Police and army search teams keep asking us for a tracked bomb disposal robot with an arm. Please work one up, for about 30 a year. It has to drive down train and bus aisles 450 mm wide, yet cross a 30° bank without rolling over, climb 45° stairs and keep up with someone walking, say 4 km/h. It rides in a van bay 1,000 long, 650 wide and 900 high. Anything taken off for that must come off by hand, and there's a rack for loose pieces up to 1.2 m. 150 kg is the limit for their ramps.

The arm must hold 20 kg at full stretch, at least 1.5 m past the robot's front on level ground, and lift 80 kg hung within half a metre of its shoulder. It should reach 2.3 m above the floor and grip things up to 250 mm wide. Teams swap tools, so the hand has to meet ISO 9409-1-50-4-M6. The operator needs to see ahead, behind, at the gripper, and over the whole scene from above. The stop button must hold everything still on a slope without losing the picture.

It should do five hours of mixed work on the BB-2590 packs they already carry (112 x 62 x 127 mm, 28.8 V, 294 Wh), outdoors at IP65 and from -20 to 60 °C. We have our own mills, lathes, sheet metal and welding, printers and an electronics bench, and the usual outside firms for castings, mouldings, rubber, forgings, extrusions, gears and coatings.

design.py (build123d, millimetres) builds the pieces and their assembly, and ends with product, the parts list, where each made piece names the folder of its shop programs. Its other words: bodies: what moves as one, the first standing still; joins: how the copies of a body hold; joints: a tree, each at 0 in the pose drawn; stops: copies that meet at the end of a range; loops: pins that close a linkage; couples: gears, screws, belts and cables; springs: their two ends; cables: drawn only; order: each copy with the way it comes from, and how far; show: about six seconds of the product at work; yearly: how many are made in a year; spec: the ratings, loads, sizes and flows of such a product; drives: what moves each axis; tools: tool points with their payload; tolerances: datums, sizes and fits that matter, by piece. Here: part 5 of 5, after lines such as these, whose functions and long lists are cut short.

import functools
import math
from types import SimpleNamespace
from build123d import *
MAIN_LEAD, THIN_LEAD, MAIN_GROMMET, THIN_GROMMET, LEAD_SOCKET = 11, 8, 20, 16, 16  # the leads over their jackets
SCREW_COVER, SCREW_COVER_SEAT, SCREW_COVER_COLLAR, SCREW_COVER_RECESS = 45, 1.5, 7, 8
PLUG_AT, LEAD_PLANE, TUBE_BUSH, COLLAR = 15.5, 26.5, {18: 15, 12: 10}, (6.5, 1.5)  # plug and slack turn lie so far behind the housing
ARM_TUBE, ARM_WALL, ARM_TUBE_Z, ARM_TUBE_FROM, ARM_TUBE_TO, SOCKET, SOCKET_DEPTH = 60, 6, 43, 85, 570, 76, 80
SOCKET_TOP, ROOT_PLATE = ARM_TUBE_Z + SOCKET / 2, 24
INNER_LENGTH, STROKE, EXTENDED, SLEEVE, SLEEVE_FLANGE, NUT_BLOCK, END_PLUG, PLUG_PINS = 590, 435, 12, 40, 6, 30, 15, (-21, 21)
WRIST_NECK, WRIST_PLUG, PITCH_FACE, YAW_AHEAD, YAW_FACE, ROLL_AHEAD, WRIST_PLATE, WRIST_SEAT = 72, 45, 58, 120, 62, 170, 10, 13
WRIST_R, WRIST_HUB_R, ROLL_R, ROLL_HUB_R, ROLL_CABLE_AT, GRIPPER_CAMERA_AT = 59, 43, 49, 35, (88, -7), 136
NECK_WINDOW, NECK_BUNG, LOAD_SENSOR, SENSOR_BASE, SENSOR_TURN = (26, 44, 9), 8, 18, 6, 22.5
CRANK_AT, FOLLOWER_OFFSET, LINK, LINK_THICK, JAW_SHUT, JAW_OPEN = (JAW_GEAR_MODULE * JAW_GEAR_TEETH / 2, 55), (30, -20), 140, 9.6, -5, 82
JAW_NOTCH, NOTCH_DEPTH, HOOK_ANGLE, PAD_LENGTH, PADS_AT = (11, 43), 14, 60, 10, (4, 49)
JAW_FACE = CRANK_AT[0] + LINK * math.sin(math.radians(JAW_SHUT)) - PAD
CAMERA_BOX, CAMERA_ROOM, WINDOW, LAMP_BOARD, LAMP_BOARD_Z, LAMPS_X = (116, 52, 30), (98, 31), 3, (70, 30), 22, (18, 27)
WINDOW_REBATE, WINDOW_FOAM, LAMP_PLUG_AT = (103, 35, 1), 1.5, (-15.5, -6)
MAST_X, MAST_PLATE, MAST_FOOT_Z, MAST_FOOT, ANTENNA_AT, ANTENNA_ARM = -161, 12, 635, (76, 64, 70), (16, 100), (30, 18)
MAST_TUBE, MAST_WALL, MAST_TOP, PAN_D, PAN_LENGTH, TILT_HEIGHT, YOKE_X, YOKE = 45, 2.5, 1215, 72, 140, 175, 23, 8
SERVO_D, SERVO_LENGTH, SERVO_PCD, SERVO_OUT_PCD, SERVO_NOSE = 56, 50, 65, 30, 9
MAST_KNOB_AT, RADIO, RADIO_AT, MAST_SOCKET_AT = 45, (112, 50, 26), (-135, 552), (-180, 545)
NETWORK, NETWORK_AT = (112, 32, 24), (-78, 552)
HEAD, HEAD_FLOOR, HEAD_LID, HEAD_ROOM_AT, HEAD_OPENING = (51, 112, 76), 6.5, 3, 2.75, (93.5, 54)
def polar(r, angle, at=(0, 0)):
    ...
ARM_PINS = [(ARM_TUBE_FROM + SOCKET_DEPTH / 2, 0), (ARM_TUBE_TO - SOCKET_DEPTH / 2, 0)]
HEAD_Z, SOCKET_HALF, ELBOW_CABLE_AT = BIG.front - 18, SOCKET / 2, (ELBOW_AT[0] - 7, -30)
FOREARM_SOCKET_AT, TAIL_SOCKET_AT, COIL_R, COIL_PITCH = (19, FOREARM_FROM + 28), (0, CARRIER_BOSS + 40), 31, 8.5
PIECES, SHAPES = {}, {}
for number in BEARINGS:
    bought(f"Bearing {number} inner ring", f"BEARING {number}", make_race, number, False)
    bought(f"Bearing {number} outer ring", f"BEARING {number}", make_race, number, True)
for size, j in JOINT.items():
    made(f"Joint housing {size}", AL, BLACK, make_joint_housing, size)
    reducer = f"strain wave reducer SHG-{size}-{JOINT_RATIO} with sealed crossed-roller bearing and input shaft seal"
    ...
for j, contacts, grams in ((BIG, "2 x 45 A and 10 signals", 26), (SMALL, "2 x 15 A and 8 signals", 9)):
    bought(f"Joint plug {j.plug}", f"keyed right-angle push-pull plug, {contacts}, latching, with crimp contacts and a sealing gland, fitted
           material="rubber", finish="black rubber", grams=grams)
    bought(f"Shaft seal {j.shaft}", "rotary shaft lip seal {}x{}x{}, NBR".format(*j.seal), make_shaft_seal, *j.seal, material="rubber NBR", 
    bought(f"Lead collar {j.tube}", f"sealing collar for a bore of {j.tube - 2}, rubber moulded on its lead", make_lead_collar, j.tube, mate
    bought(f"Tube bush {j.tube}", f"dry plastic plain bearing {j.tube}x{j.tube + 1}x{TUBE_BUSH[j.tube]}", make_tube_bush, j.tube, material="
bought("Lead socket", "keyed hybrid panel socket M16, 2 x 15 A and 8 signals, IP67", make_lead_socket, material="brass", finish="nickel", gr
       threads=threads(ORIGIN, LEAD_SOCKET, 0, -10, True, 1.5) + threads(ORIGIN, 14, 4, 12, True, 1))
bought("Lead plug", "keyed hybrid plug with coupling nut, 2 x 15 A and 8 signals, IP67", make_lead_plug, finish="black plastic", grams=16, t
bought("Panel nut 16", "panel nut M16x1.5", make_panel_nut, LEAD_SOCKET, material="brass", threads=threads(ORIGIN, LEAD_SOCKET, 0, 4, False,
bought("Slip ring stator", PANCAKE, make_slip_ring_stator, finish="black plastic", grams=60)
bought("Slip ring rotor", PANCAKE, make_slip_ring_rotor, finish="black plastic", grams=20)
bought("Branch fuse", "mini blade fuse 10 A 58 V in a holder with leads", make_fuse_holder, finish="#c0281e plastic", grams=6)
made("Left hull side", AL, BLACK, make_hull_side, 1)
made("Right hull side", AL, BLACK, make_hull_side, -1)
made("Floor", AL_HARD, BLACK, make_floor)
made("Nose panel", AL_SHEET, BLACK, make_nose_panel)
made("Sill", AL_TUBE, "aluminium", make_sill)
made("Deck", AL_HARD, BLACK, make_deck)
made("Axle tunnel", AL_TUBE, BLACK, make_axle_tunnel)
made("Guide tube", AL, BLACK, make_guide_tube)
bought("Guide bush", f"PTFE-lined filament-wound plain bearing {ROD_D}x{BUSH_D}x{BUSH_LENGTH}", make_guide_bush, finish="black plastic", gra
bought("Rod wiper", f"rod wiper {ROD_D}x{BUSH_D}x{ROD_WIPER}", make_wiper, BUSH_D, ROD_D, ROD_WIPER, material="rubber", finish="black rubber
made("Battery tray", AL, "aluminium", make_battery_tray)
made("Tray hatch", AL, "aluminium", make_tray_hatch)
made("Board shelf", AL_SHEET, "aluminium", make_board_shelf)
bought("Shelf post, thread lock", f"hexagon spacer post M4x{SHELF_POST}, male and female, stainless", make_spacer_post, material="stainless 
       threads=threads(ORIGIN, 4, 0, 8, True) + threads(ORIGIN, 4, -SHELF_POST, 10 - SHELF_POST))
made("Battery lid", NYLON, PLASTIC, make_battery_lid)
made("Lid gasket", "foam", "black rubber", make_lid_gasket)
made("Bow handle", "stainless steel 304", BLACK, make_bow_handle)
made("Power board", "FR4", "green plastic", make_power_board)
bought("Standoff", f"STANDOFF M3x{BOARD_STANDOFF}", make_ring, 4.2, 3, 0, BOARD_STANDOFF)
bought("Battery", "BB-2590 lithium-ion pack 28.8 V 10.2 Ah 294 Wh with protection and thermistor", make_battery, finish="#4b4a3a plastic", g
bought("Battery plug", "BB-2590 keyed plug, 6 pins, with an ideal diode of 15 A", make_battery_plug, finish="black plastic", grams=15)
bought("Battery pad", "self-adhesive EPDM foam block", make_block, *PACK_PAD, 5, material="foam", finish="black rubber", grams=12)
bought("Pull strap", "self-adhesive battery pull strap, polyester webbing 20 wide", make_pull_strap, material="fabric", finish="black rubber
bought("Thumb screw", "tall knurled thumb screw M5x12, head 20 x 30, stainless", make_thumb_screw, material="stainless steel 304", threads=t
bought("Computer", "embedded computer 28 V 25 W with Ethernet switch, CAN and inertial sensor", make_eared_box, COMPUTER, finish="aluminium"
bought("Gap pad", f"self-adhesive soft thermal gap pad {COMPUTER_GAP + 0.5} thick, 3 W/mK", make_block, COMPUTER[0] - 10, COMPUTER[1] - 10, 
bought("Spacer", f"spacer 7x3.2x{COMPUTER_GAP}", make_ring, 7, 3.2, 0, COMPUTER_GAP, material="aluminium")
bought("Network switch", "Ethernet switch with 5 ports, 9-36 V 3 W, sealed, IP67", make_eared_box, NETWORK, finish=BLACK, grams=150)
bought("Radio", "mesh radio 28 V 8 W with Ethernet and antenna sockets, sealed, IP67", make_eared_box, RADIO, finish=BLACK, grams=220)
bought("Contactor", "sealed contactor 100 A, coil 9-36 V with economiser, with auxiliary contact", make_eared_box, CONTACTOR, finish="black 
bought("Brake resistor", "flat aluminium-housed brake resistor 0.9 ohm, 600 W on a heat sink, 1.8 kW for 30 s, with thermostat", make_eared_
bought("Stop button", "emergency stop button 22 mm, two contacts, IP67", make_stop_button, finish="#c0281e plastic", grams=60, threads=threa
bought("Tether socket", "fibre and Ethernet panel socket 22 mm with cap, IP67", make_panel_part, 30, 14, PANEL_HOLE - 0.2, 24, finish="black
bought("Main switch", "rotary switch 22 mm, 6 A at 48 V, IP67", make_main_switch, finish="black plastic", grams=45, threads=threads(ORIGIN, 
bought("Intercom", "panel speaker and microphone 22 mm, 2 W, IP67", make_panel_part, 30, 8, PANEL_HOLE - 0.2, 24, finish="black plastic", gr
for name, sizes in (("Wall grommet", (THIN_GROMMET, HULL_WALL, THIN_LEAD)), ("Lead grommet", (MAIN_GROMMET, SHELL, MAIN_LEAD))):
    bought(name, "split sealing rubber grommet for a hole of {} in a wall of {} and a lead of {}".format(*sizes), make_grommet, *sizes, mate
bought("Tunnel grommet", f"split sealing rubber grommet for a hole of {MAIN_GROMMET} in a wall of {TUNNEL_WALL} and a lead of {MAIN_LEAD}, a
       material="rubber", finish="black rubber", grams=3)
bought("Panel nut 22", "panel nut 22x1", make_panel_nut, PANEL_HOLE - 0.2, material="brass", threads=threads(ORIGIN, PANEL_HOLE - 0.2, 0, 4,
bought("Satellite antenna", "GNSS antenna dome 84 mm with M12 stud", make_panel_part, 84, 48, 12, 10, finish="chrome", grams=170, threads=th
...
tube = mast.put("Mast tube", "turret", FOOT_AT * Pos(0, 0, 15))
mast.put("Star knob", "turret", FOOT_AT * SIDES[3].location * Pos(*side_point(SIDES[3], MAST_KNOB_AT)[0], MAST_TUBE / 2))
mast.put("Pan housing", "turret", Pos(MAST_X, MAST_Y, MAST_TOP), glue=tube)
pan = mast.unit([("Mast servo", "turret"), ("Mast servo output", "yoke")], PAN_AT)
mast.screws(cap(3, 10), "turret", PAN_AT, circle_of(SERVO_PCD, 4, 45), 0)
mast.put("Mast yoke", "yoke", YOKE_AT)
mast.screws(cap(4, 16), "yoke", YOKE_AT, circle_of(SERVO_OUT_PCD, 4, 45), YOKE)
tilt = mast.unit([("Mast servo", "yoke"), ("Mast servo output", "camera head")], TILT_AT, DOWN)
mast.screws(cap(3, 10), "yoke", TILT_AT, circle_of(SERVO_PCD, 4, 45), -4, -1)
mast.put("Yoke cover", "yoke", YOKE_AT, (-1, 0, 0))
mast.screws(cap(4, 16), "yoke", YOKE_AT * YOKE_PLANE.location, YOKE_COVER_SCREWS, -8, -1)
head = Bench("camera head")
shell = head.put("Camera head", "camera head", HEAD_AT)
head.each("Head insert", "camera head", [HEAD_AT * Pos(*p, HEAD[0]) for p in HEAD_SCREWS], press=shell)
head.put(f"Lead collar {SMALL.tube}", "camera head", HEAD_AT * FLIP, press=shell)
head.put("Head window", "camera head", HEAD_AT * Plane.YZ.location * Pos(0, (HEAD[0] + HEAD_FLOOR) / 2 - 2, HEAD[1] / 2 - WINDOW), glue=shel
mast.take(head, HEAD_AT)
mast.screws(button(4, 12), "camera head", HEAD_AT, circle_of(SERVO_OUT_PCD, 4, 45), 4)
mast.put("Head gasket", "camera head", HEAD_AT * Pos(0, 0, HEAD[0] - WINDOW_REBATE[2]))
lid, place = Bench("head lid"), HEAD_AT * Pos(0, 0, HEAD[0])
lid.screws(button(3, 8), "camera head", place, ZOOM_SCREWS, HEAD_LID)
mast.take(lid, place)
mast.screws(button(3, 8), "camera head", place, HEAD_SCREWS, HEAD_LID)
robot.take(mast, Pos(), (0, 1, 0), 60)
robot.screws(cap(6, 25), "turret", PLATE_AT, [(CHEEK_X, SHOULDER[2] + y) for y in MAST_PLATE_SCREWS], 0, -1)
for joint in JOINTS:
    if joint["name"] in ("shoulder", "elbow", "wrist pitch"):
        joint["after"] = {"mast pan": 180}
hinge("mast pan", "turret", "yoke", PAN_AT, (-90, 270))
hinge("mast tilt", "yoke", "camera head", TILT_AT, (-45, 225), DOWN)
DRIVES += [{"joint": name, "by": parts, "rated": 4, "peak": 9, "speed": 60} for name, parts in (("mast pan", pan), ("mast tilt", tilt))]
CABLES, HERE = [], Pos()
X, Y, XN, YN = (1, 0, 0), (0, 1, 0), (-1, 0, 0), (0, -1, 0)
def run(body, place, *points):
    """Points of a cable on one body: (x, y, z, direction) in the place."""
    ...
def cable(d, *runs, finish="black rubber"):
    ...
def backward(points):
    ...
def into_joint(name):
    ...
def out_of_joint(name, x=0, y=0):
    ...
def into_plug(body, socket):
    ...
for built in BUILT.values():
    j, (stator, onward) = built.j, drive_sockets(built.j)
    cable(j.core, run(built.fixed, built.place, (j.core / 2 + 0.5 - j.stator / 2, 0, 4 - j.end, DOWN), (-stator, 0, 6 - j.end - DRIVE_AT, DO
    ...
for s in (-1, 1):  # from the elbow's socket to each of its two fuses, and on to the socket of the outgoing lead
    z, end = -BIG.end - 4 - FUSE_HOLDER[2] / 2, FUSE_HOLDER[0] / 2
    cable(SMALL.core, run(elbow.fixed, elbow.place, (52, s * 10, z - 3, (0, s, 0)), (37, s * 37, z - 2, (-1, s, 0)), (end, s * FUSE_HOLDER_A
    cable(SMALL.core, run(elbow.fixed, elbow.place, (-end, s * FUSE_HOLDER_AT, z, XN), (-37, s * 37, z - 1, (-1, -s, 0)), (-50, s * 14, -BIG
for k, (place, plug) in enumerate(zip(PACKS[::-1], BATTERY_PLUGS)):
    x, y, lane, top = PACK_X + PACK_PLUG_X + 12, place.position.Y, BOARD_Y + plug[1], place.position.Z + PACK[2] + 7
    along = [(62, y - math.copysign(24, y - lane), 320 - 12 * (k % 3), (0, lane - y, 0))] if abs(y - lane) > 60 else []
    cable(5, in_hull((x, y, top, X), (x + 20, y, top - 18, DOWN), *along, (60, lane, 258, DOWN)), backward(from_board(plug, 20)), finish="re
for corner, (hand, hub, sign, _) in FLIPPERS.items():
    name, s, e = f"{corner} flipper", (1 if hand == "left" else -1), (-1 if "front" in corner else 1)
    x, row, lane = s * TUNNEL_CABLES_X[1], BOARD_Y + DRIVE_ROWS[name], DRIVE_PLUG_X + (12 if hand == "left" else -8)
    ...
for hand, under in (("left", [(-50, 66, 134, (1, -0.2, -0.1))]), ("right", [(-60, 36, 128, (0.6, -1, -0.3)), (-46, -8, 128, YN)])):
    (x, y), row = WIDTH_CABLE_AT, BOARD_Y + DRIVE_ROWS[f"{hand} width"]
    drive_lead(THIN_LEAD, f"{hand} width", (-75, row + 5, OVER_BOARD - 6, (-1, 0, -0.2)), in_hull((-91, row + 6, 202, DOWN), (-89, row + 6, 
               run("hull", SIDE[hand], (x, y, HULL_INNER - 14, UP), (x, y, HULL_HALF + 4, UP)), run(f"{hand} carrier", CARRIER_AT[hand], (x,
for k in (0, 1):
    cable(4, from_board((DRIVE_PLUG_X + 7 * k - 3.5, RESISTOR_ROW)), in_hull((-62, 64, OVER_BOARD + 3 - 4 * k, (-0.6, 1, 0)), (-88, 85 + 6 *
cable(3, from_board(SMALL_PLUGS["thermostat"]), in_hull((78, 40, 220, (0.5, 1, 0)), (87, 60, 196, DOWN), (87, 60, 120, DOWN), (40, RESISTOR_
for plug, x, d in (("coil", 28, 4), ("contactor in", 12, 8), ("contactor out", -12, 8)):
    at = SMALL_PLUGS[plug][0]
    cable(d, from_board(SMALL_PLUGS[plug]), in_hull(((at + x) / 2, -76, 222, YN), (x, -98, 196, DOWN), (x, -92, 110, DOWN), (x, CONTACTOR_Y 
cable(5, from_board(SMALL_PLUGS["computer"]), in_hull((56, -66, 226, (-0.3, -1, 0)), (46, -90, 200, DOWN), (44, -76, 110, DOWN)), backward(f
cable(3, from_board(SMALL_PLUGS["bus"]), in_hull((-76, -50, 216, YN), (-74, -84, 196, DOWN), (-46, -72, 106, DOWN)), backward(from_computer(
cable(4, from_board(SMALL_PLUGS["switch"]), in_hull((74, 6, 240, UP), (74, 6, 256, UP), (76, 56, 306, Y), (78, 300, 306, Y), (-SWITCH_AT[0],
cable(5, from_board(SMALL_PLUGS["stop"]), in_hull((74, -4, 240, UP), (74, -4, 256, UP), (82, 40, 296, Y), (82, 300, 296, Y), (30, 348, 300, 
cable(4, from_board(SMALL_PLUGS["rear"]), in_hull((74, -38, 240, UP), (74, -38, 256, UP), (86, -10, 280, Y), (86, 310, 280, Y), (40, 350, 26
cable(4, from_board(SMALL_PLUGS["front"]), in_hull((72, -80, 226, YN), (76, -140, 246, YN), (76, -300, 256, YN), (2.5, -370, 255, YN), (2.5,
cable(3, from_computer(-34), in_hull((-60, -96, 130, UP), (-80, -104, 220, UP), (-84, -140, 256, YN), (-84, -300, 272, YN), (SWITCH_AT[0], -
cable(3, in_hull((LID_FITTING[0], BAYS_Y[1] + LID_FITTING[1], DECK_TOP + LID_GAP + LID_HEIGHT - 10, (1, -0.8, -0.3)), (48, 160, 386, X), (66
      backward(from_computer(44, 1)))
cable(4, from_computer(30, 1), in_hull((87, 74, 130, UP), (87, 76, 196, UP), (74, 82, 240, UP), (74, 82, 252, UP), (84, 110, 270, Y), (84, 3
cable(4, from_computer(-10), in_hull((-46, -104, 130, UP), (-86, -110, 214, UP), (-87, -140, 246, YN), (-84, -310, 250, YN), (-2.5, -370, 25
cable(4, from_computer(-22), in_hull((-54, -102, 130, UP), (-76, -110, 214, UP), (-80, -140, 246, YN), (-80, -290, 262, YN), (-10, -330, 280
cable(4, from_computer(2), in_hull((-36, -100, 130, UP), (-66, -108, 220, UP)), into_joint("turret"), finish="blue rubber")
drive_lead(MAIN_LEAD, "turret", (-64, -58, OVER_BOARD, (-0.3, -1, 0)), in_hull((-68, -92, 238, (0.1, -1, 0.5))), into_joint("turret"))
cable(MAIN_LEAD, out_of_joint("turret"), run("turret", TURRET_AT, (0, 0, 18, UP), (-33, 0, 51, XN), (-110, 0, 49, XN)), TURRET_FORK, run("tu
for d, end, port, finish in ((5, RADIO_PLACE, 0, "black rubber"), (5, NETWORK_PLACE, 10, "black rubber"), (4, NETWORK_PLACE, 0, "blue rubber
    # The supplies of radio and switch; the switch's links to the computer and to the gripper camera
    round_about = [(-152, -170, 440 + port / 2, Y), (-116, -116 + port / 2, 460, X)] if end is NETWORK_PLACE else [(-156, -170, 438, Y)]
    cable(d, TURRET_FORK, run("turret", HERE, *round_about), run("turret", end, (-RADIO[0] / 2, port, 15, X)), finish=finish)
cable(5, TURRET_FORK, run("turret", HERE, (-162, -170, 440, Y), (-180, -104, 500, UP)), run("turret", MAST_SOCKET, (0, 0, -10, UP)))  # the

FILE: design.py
cable(4, run("turret", NETWORK_PLACE, (NETWORK[0] / 2, 8, 15, X)), run("turret", HERE, (-102, -114, 630, XN)), run("turret", RADIO_PLACE, (RADIO[0] / 2, 14, 15, XN)), finish="blue rubber")
cable(4, run("turret", NETWORK_PLACE, (NETWORK[0] / 2, -8, 15, X)), run("turret", HERE, (-130, -98, 640, XN), (-180, -108, 580, DOWN)), run("turret", MAST_SOCKET, (0, 0, -10, UP)), finish="blue rubber")
cable(5, run("turret", RADIO_PLACE, (RADIO[0] / 2, -8, 15, X)), run("turret", FOOT_AT, (*ANTENNA_AT, MAST_FOOT[2] - 16, UP)))  # coax
cable(7, backward(into_plug("turret", MAST_SOCKET)), run("turret", FOOT_AT, (-16, -26, -64, UP), (0, 0, -6, UP), (0, 0, MAST_TOP - MAST_FOOT_Z, UP)), run("turret", PAN_AT, (14, 0, -SERVO_LENGTH, UP)))
cable(4, run("turret", PAN_AT, (3.5, 0, -SERVO_LENGTH, UP)), run("yoke", YOKE_AT, (0, 0, 12, UP), (-10, 0, TILT_HEIGHT - SERVO_D / 2, UP)))
cable(4, run("yoke", TILT_AT, (3.5, 0, -SERVO_LENGTH, UP)), run("camera head", HEAD_AT, (0, 0, -COLLAR[1], UP), (0, 0, HEAD_FLOOR + 0.7, UP)))
cable(MAIN_LEAD, out_of_joint("shoulder"), run("upper arm", UPPER_AT, (0, 0, 17, UP), (33, 0, 50, X), (ARM_TUBE_FROM - 10, 0, ARM_TUBE_Z, X), (ARM_TUBE_FROM + 4, 0, ARM_TUBE_Z, X),
                                               *[(x, 11, ARM_TUBE_Z, X) for x, _ in ARM_PINS], (ARM_TUBE_TO + 10, 0, ARM_TUBE_Z, X), *[(*ELBOW_CABLE_AT, SOCKET_TOP + z, UP) for z in (-1, 10)]), into_joint("elbow"))
ELBOW_FORK = run("forearm", FOREARM_AT, (-80, 18, 98, (-1, 0.4, 0.1)))
cable(MAIN_LEAD, out_of_joint("elbow"), run("forearm", FOREARM_AT, (0, 0, 52, UP), (-36, 4, 90, (-1, 0.2, 0.2))), ELBOW_FORK)
for aside, last, socket in ((0, (-268, 232, 82, XN), FOREARM_SOCKET), (-10, (-346, 238, 62, XN), TAIL_SOCKET)):
    cable(THIN_LEAD, ELBOW_FORK, run("forearm", FOREARM_AT, (-150 + aside, 80, 104, (-0.6, 1, 0)), (-190 + aside, 170, 104, (-0.5, 1, -0.1)), last), into_plug("forearm", socket))
cable(4, run("forearm", TAIL_SOCKET, (0, 0, -10, DOWN)), run("forearm", END_AT, (27, *TAIL_SOCKET_AT, XN)))
# The wrist's lead is coiled round the screw's cover, and stretches as the forearm extends.
COIL = [(*polar(COIL_R, 90 * k), FOREARM_SOCKET_AT[1] + COIL_PITCH * k / 4, (*polar(COIL_R, 90 * k + 90), COIL_PITCH / (2 * math.pi))) for k in range(1, 21)]
cable(THIN_LEAD, run("forearm", FOREARM_SOCKET, (0, 0, -10, DOWN)), run("forearm", TUBE_AT, *COIL), run("slide", SLIDE_AT, (22, 0, -10, UP), (21.5, 0, NUT_BLOCK + 4, UP), (17, 0, INNER_LENGTH - WRIST_PLUG - 50, UP)),
      run("slide", NECK_AT, *[(-WRIST_NECK - WRIST_PLUG + x, 0, 0, X) for x in (-2, NECK_BUNG + 2)], (-WRIST_NECK, 2, 8, X), (-49, 22, 6, (0.5, 1, -0.4))), into_joint("wrist pitch"))
cable(THIN_LEAD, out_of_joint("wrist pitch"), run("wrist", PITCH_AT, (20, 4, 24, X), (84, 18, 28, X), (105, 24, 8, (-0.2, 0, -1))), into_joint("wrist yaw"))
TO_HAND_FORK = out_of_joint("wrist yaw") + run("hand", YAW_AT, (0, 0, 12, UP), (22, 0, 34, X))
cable(THIN_LEAD, TO_HAND_FORK, run("hand", YAW_AT, (60, -2, 34, (1, -0.1, 0)), (*ROLL_CABLE_AT, 6, DOWN)), into_joint("gripper roll"))
cable(4, TO_HAND_FORK, run("hand", GRIPPER_CAMERA, (0, 0, -12, UP), (0, 0, 3, UP)), finish="blue rubber")
cable(2, out_of_joint("gripper roll", 3), run("gripper", SENSOR_AT, (8, 0, 10, X)))
cable(6, out_of_joint("gripper roll"), run("gripper", GRIPPER_AT, (0, 9, 0, Y), (-13, 24, -10, (-0.35, 0.1, -1)), (-26, 18, -52, DOWN), (-12, 28, -72, (0.8, 0.6, 0))))
for body, place in CAMERAS:
    cable(2, run(body, place, (-11, LAMP_PLUG_AT[1], 12, (-0.5, 0, 1)), (*LAMP_PLUG_AT, LAMP_BOARD_Z - 3.6, UP)))
    for s in (-1, 1):
        cable(2, run(body, place, (s * 11, 3, 12, UP), (s * 20, 1, LAMP_BOARD_Z - 2, (s, 0, 0)), (s * 37.2, 0, LAMP_BOARD_Z - 2, (s, 0, 0))))

def copies(piece):
    shape = SHAPES[piece]()
    return [place * shape for place in COPIES[piece]]


if __name__ == "__main__":
    assembly = Compound(children=[
        *copies("Left hull side"),  # Left hull side
        *copies("Wall grommet"),  # Wall grommet
        *copies("Width screw"),  # Width screw
        *copies("Width nut"),  # Width nut
        *copies("Stop collar"),  # Stop collar
        *copies("Cap screw M6x16, thread lock"),  # Cap screw M6x16, thread lock
        *copies("Screw wiper"),  # Screw wiper
        *copies("Cap screw M5x16, thread lock"),  # Cap screw M5x16, thread lock
        *copies("Screw sleeve"),  # Screw sleeve
        *copies("Right hull side"),  # Right hull side
        *copies("Guide tube"),  # Guide tube
        *copies("Rod wiper"),  # Rod wiper
        *copies("Guide bush"),  # Guide bush
        *copies("Axle tunnel"),  # Axle tunnel
        *copies("Tunnel grommet"),  # Tunnel grommet
        *copies("Lead grommet"),  # Lead grommet
        *copies("Floor"),  # Floor
        *copies("Gap pad"),  # Gap pad
        *copies("Spacer"),  # Spacer
        *copies("Computer"),  # Computer
        *copies("Button screw M3x12, thread lock"),  # Button screw M3x12, thread lock
        *copies("Contactor"),  # Contactor
        *copies("Button screw M3x8, thread lock"),  # Button screw M3x8, thread lock
        *copies("Brake resistor"),  # Brake resistor
        *copies("Button screw M4x14, thread lock"),  # Button screw M4x14, thread lock
        *copies("Board shelf"),  # Board shelf
        *copies("Standoff"),  # Standoff
        *copies("Power board"),  # Power board
        *copies("Battery tray"),  # Battery tray
        *copies("Shelf post, thread lock"),  # Shelf post, thread lock
        *copies("Button screw M4x10, thread lock"),  # Button screw M4x10, thread lock
        *copies("Button screw M4x16, thread lock"),  # Button screw M4x16, thread lock
        *copies("Nose panel"),  # Nose panel
        *copies("Bow handle"),  # Bow handle
        *copies("Cap screw M6x14, thread lock"),  # Cap screw M6x14, thread lock
        *copies("Camera housing"),  # Camera housing
        *copies("Camera"),  # Camera
        *copies("Distance sensor"),  # Distance sensor
        *copies("Lamp board"),  # Lamp board
        *copies("Window gasket"),  # Window gasket
        *copies("Camera window"),  # Camera window
        *copies("Button screw M3x8, nylon patch"),  # Button screw M3x8, nylon patch
        *copies("Button screw M4x12, thread lock"),  # Button screw M4x12, thread lock
        *copies("Tether socket"),  # Tether socket
        *copies("Panel nut 22"),  # Panel nut 22
        *copies("Intercom"),  # Intercom
        *copies("Sill"),  # Sill
        *copies("Stop button"),  # Stop button
        *copies("Main switch"),  # Main switch
        *copies("Deck"),  # Deck
        *copies("Joint housing 40"),  # Joint housing 40
        *copies("Bearing 6805 inner ring"),  # Bearing 6805 inner ring
        *copies("Bearing 6805 outer ring"),  # Bearing 6805 outer ring
        *copies("Stator 40"),  # Stator 40
        *copies("Rotor shaft 40"),  # Rotor shaft 40
        *copies("Rotor 40"),  # Rotor 40
        *copies("Tube bush 18"),  # Tube bush 18
        *copies("Shaft seal 25"),  # Shaft seal 25
        *copies("Cover seal 40"),  # Cover seal 40
        *copies("Bearing plate 40"),  # Bearing plate 40
        *copies("Brake 40"),  # Brake 40
        *copies("Brake disc 40"),  # Brake disc 40
        *copies("Motor encoder ring 40"),  # Motor encoder ring 40
        *copies("Circular spline 40"),  # Circular spline 40
        *copies("Wave generator 40"),  # Wave generator 40
        *copies("Output seal 40"),  # Output seal 40
        *copies("Flexspline 40"),  # Flexspline 40
        *copies("Dowel pin 6x14"),  # Dowel pin 6x14
        *copies("Cable tube 40"),  # Cable tube 40
        *copies("Output encoder ring 40"),  # Output encoder ring 40
        *copies("Lead collar 18"),  # Lead collar 18
        *copies("Servo drive 40"),  # Servo drive 40
        *copies("Cap screw M3x30, thread lock"),  # Cap screw M3x30, thread lock
        *copies("Joint cover 40"),  # Joint cover 40
        *copies("Cap screw M6x50, thread lock"),  # Cap screw M6x50, thread lock
        *copies("Joint plug 20"),  # Joint plug 20
        *copies("Button screw M5x20, thread lock"),  # Button screw M5x20, thread lock
        *copies("Carrier"),  # Carrier
        *copies("Guide rod"),  # Guide rod
        *copies("Dowel pin 8x50"),  # Dowel pin 8x50
        *copies("Bearing 6201 inner ring"),  # Bearing 6201 inner ring
        *copies("Bearing 6201 outer ring"),  # Bearing 6201 outer ring
        *copies("Joint housing 32"),  # Joint housing 32
        *copies("Stator 32"),  # Stator 32
        *copies("Rotor shaft 32"),  # Rotor shaft 32
        *copies("Rotor 32"),  # Rotor 32
        *copies("Cover seal 32"),  # Cover seal 32
        *copies("Bearing plate 32"),  # Bearing plate 32
        *copies("Brake 32"),  # Brake 32
        *copies("Brake disc 32"),  # Brake disc 32
        *copies("Motor encoder ring 32"),  # Motor encoder ring 32
        *copies("Circular spline 32"),  # Circular spline 32
        *copies("Wave generator 32"),  # Wave generator 32
        *copies("Output seal 32"),  # Output seal 32
        *copies("Flexspline 32"),  # Flexspline 32
        *copies("Dowel pin 5x12"),  # Dowel pin 5x12
        *copies("Cable tube 32"),  # Cable tube 32
        *copies("Output encoder ring 32"),  # Output encoder ring 32
        *copies("Servo drive 32"),  # Servo drive 32
        *copies("Joint cover 32"),  # Joint cover 32
        *copies("Cap screw M5x45, thread lock"),  # Cap screw M5x45, thread lock
        *copies("Coupling"),  # Coupling
        *copies("Dowel pin 10x20"),  # Dowel pin 10x20
        *copies("Track plug"),  # Track plug
        *copies("Bearing nut, thread lock"),  # Bearing nut, thread lock
        *copies("Gearmotor"),  # Gearmotor
        *copies("Gearmotor output"),  # Gearmotor output
        *copies("Cap screw M4x14, thread lock"),  # Cap screw M4x14, thread lock
        *copies("Motor pod"),  # Motor pod
        *copies("Cap screw M4x16, thread lock"),  # Cap screw M4x16, thread lock
        *copies("Inner plate"),  # Inner plate
        *copies("Track motor"),  # Track motor
        *copies("Track drum"),  # Track drum
        *copies("Cap screw M6x20, thread lock"),  # Cap screw M6x20, thread lock
        *copies("Sprocket"),  # Sprocket
        *copies("Roller"),  # Roller
        *copies("Bearing 6804 inner ring"),  # Bearing 6804 inner ring
        *copies("Bearing 6804 outer ring"),  # Bearing 6804 outer ring
        *copies("Roller axle"),  # Roller axle
        *copies("Axle ring"),  # Axle ring
        *copies("Plate spacer"),  # Plate spacer
        *copies("Track guide"),  # Track guide
        *copies("Outer plate"),  # Outer plate
        *copies("Button screw M8x50, thread lock"),  # Button screw M8x50, thread lock
        *copies("Button screw M6x50, thread lock"),  # Button screw M6x50, thread lock
        *copies("Track"),  # Track
        *copies("Track cord"),  # Track cord
        *copies("Nut seal"),  # Nut seal
        *copies("Hand nut"),  # Hand nut
        *copies("Lock pin"),  # Lock pin
        *copies("Tray hatch"),  # Tray hatch
        *copies("Button screw M4x10"),  # Button screw M4x10
        *copies("Battery"),  # Battery
        *copies("Pull strap"),  # Pull strap
        *copies("Battery plug"),  # Battery plug
        *copies("Battery lid"),  # Battery lid
        *copies("Battery pad"),  # Battery pad
        *copies("Vent"),  # Vent
        *copies("Panel nut 12"),  # Panel nut 12
        *copies("Lid gasket"),  # Lid gasket
        *copies("Thumb screw"),  # Thumb screw
        *copies("Satellite antenna"),  # Satellite antenna
        *copies("Turret base"),  # Turret base
        *copies("Cable grommet"),  # Cable grommet
        *copies("Turret cheek"),  # Turret cheek
        *copies("Cap screw M8x25, thread lock"),  # Cap screw M8x25, thread lock
        *copies("Turret gusset"),  # Turret gusset
        *copies("Cap screw M8x35, thread lock"),  # Cap screw M8x35, thread lock
        *copies("Cap screw M8x20, thread lock"),  # Cap screw M8x20, thread lock
        *copies("Turret cover"),  # Turret cover
        *copies("Joint housing 45"),  # Joint housing 45
        *copies("Stator 45"),  # Stator 45
        *copies("Rotor 45"),  # Rotor 45
        *copies("Cover seal 45"),  # Cover seal 45
        *copies("Bearing plate 45"),  # Bearing plate 45
        *copies("Brake 45"),  # Brake 45
        *copies("Brake disc 45"),  # Brake disc 45
        *copies("Circular spline 45"),  # Circular spline 45
        *copies("Wave generator 45"),  # Wave generator 45
        *copies("Output seal 45"),  # Output seal 45
        *copies("Flexspline 45"),  # Flexspline 45
        *copies("Servo drive 45"),  # Servo drive 45
        *copies("Joint cover 45"),  # Joint cover 45
        *copies("Arm root"),  # Arm root
        *copies("Arm tube"),  # Arm tube
        *copies("Arm head"),  # Arm head
        *copies("Dowel pin 8x70"),  # Dowel pin 8x70
        *copies("Branch fuse"),  # Branch fuse
        *copies("Shoulder cover"),  # Shoulder cover
        *copies("Elbow cover"),  # Elbow cover
        *copies("Elbow hub"),  # Elbow hub
        *copies("Dowel pin 10x24"),  # Dowel pin 10x24
        *copies("Hub stud, thread lock"),  # Hub stud, thread lock
        *copies("Saddle"),  # Saddle
        *copies("Star nut"),  # Star nut
        *copies("Outer tube"),  # Outer tube
        *copies("Lead socket"),  # Lead socket
        *copies("Panel nut 16"),  # Panel nut 16
        *copies("Saddle cap"),  # Saddle cap
        *copies("Cap screw M5x50, thread lock"),  # Cap screw M5x50, thread lock
        *copies("Forearm cover"),  # Forearm cover
        *copies("Inner tube"),  # Inner tube
        *copies("Wrist neck"),  # Wrist neck
        *copies("Neck bung"),  # Neck bung
        *copies("Dowel pin 6x60"),  # Dowel pin 6x60
        *copies("Front guide"),  # Front guide
        *copies("Guide insert"),  # Guide insert
        *copies("Nut block"),  # Nut block
        *copies("Rear guide"),  # Rear guide
        *copies("Dowel pin 6x70"),  # Dowel pin 6x70
        *copies("Forearm screw"),  # Forearm screw
        *copies("Forearm nut"),  # Forearm nut
        *copies("Screw cover"),  # Screw cover
        *copies("End block"),  # End block
        *copies("Button screw M5x8, thread lock"),  # Button screw M5x8, thread lock
        *copies("Button screw M5x12, thread lock"),  # Button screw M5x12, thread lock
        *copies("Tail cover"),  # Tail cover
        *copies("Lead plug"),  # Lead plug
        *copies("Joint housing 25"),  # Joint housing 25
        *copies("Bearing 6803 inner ring"),  # Bearing 6803 inner ring
        *copies("Bearing 6803 outer ring"),  # Bearing 6803 outer ring
        *copies("Stator 25"),  # Stator 25
        *copies("Rotor shaft 25"),  # Rotor shaft 25
        *copies("Rotor 25"),  # Rotor 25
        *copies("Tube bush 12"),  # Tube bush 12
        *copies("Shaft seal 17"),  # Shaft seal 17

        *copies("Cover seal 25"),  # Cover seal 25
        *copies("Bearing plate 25"),  # Bearing plate 25
        *copies("Brake 25"),  # Brake 25
        *copies("Brake disc 25"),  # Brake disc 25
        *copies("Motor encoder ring 25"),  # Motor encoder ring 25
        *copies("Circular spline 25"),  # Circular spline 25
        *copies("Wave generator 25"),  # Wave generator 25
        *copies("Output seal 25"),  # Output seal 25
        *copies("Flexspline 25"),  # Flexspline 25
        *copies("Dowel pin 4x10"),  # Dowel pin 4x10
        *copies("Cable tube 25"),  # Cable tube 25
        *copies("Output encoder ring 25"),  # Output encoder ring 25
        *copies("Lead collar 12"),  # Lead collar 12
        *copies("Servo drive 25"),  # Servo drive 25
        *copies("Joint cover 25"),  # Joint cover 25
        *copies("Cap screw M4x35, thread lock"),  # Cap screw M4x35, thread lock
        *copies("Joint plug 12"),  # Joint plug 12
        *copies("Pitch bracket"),  # Pitch bracket
        *copies("Yaw bracket"),  # Yaw bracket
        *copies("Joint housing 20"),  # Joint housing 20
        *copies("Stator 20"),  # Stator 20
        *copies("Rotor shaft 20"),  # Rotor shaft 20
        *copies("Rotor 20"),  # Rotor 20
        *copies("Cover seal 20"),  # Cover seal 20
        *copies("Bearing plate 20"),  # Bearing plate 20
        *copies("Brake 20"),  # Brake 20
        *copies("Brake disc 20"),  # Brake disc 20
        *copies("Motor encoder ring 20"),  # Motor encoder ring 20
        *copies("Circular spline 20"),  # Circular spline 20
        *copies("Wave generator 20"),  # Wave generator 20
        *copies("Output seal 20"),  # Output seal 20
        *copies("Flexspline 20"),  # Flexspline 20
        *copies("Cable tube 20"),  # Cable tube 20
        *copies("Output encoder ring 20"),  # Output encoder ring 20
        *copies("Servo drive 20"),  # Servo drive 20
        *copies("Slip ring stator"),  # Slip ring stator
        *copies("Slip ring rotor"),  # Slip ring rotor
        *copies("Cap screw M3x40, thread lock"),  # Cap screw M3x40, thread lock
        *copies("Joint cover 20"),  # Joint cover 20
        *copies("Wrist cowl"),  # Wrist cowl
        *copies("Load sensor"),  # Load sensor
        *copies("Gripper body"),  # Gripper body
        *copies("Gripper actuator"),  # Gripper actuator
        *copies("Gripper actuator output"),  # Gripper actuator output
        *copies("Drive gear"),  # Drive gear
        *copies("Idler gear"),  # Idler gear
        *copies("Idler bush"),  # Idler bush
        *copies("Shoulder screw 10x20, thread lock"),  # Shoulder screw 10x20, thread lock
        *copies("Gripper crank"),  # Gripper crank
        *copies("Link bush"),  # Link bush
        *copies("Gripper link"),  # Gripper link
        *copies("Cap screw M5x35, thread lock"),  # Cap screw M5x35, thread lock
        *copies("Shoulder screw 10x16, thread lock"),  # Shoulder screw 10x16, thread lock
        *copies("Jaw"),  # Jaw
        *copies("Jaw pad"),  # Jaw pad
        *copies("Cap screw M5x20, thread lock"),  # Cap screw M5x20, thread lock
        *copies("Gripper cowl"),  # Gripper cowl
        *copies("Mast plate"),  # Mast plate
        *copies("Mast foot"),  # Mast foot
        *copies("Antenna"),  # Antenna
        *copies("Radio"),  # Radio
        *copies("Network switch"),  # Network switch
        *copies("Mast tube"),  # Mast tube
        *copies("Star knob"),  # Star knob
        *copies("Pan housing"),  # Pan housing
        *copies("Mast servo"),  # Mast servo
        *copies("Mast servo output"),  # Mast servo output
        *copies("Cap screw M3x10, thread lock"),  # Cap screw M3x10, thread lock
        *copies("Mast yoke"),  # Mast yoke
        *copies("Yoke cover"),  # Yoke cover
        *copies("Camera head"),  # Camera head
        *copies("Head insert"),  # Head insert
        *copies("Head window"),  # Head window
        *copies("Head gasket"),  # Head gasket
        *copies("Head lid"),  # Head lid
        *copies("Zoom camera"),  # Zoom camera
        *copies("Cap screw M6x25, thread lock"),  # Cap screw M6x25, thread lock
    ])

product = {
    "name": "Tracked bomb disposal robot with four flippers, variable width and a seven-axis arm",
    "yearly": 30,
    "pieces": PIECES,
    "bodies": BODIES,
    "joins": JOINS,
    "joints": JOINTS,
    "stops": STOPS,
    "loops": LOOPS,
    "couples": COUPLES,
    "drives": DRIVES,
    "springs": [{"copy": SCREW_COVER_COPY, "from": ["forearm", spot(END_AT, 0, 0, SCREW_COVER_SEAT)], "to": ["slide", spot(END_AT, 0, 0, -SCREW_COVER_LENGTH)]}],
    # 20 kg is the load at full reach, straight ahead, with the front flippers laid down; the controller keeps it from poses in which it would tip.
    # The greatest lift, 80 kg, hangs plumb in the jaws' hooks within half a metre of the shoulder: it stands under spec.
    "tools": [{"on": "Jaw-1", "at": spot(GRIPPER_AT, CRANK_AT[0] - JAW_FACE, CRANK_AT[1] + LINK + sum(JAW_NOTCH) / 2, 0), "payload_kg": 20}],
    # Rails. Battery rail: six packs, 28.8 V (24 to 33.6), 10 A each, each behind an ideal diode in its plug and a fuse on the power board.
    # Logic rail: the battery rail behind a 5 A fuse and the main switch; it feeds computer, radio, network switch, stop chain and the 12 V converter.
    # Drive rail: the battery rail behind the contactor, 60 A lasting. The computer's ENABLE charges it through 2.35 ohms, and 0.3 s later its CLOSE pulls the contactor in.
    # Its fuses: 40 A for the brake resistor, 30 A for each corner and for the arm up to the elbow (4 mm2, plugs of 45 A), 7.5 A for each width motor and 3 A for the mast.
    # In the elbow, two of 10 A guard the 1.5 mm2 and the 15 A plugs and slip ring beyond it: one the extension motor, one wrist and gripper, which the controller holds to 8 A together.
    # The controller holds the drives together to the packs' 60 A: rated torque on all tracks, enough for 45 degrees, up to 4.3 km/h.
    # Braking: a chopper puts 0.9 ohm across the drive rail at 35.5 V, under the 36 V of contactor coil and network switch. That takes 1.4 kW; 45 degrees downhill at 5 km/h gives 1.3 kW.
    # 12 V, 2 A: cameras, distance sensors and lamp boards. It and the supply of radio and switch go up the arm's lead on cores of their own, so that video outlasts a stop.
    # Stop chain: the computer's ENABLE, the brake resistor's thermostat and the button in series. One contact of the button feeds the contactor's coil and the precharge; the computer reads the auxiliary contact.
    # The other feeds the run line, which goes to the safe torque off input of every drive. Without it a drive has no torque and its brake falls in, even while the tracks feed the rail.
    # Each rotary joint: its ring servo drive runs the motor and the brake and reads both encoder rings. Hub motors, gearmotors, gripper and mast servos have their drives built in.
    # Ethernet, four cores a link and never spliced: the computer's switch has the nose cameras, the tether and one link up through the turret;
    # the network switch on the turret has that link, the radio, the zoom camera and the gripper camera.
    # Leads: each has two power cores, CAN and the run line. One goes to each pivot and on through it to the track motor (4 mm2), one to each width motor (1.5 mm2), and one through turret, shoulder,
    # elbow, telescope, wrist and slip ring to gripper and load sensor. Through the turret it has ten signal cores: CAN, run line, 12 V, the radio's and the mast's supplies, Ethernet.
    # From there to the gripper camera, and up the mast, there are eight, without those two supplies; the slip ring passes four: CAN, run line and 12 V.
    "cables": CABLES,
    "tolerances": {"together": [["Carrier", "Guide rod"]]},
    "order": robot.groups + robot.steps,
    "show": [
        {"light": True, "move": {**{f"{corner} track": 360 for corner in FLIPPERS}, "left width": -120, "right width": -120}, "seconds": 1.3},
        {"move": {"left width": 20, "right width": 20, **{f"{corner} flipper": 30 for corner in FLIPPERS}, "mast pan": 180, "mast tilt": 215}, "seconds": 1.4},
        {"move": {"turret": 15, "shoulder": 62, "elbow": 12, "extension": 150, "wrist pitch": 15, "wrist yaw": -15, "jaws": 65}, "seconds": 1.8},
        {"move": {"jaws": 10}, "seconds": 0.6},
        {"move": {"turret": -30, "shoulder": 10, "elbow": 20, "extension": 400, "wrist pitch": 40, "wrist yaw": 30, "gripper roll": 180, "mast tilt": 165}, "seconds": 1.8},
    ],
    # Narrowed it is 400 wide, mast and all. Mast and forearm don't fold far enough to pack, and come off by hand: knob, plug and antenna; three star nuts and two plugs
    "spec": {"loads": [{"on": "Wrist neck-1", "newtons": 800}] + [{"on": f"Jaw-{k}", "newtons": 400, "way": way(GRIPPER_AT, Y)} for k in (1, 2)],
             "grams": 150000, "volts": 28.8, "watts": 340, "run_hours": 5, "ip": 65, "use": "vehicle, outdoor", "celsius": [-20, 60]},
}
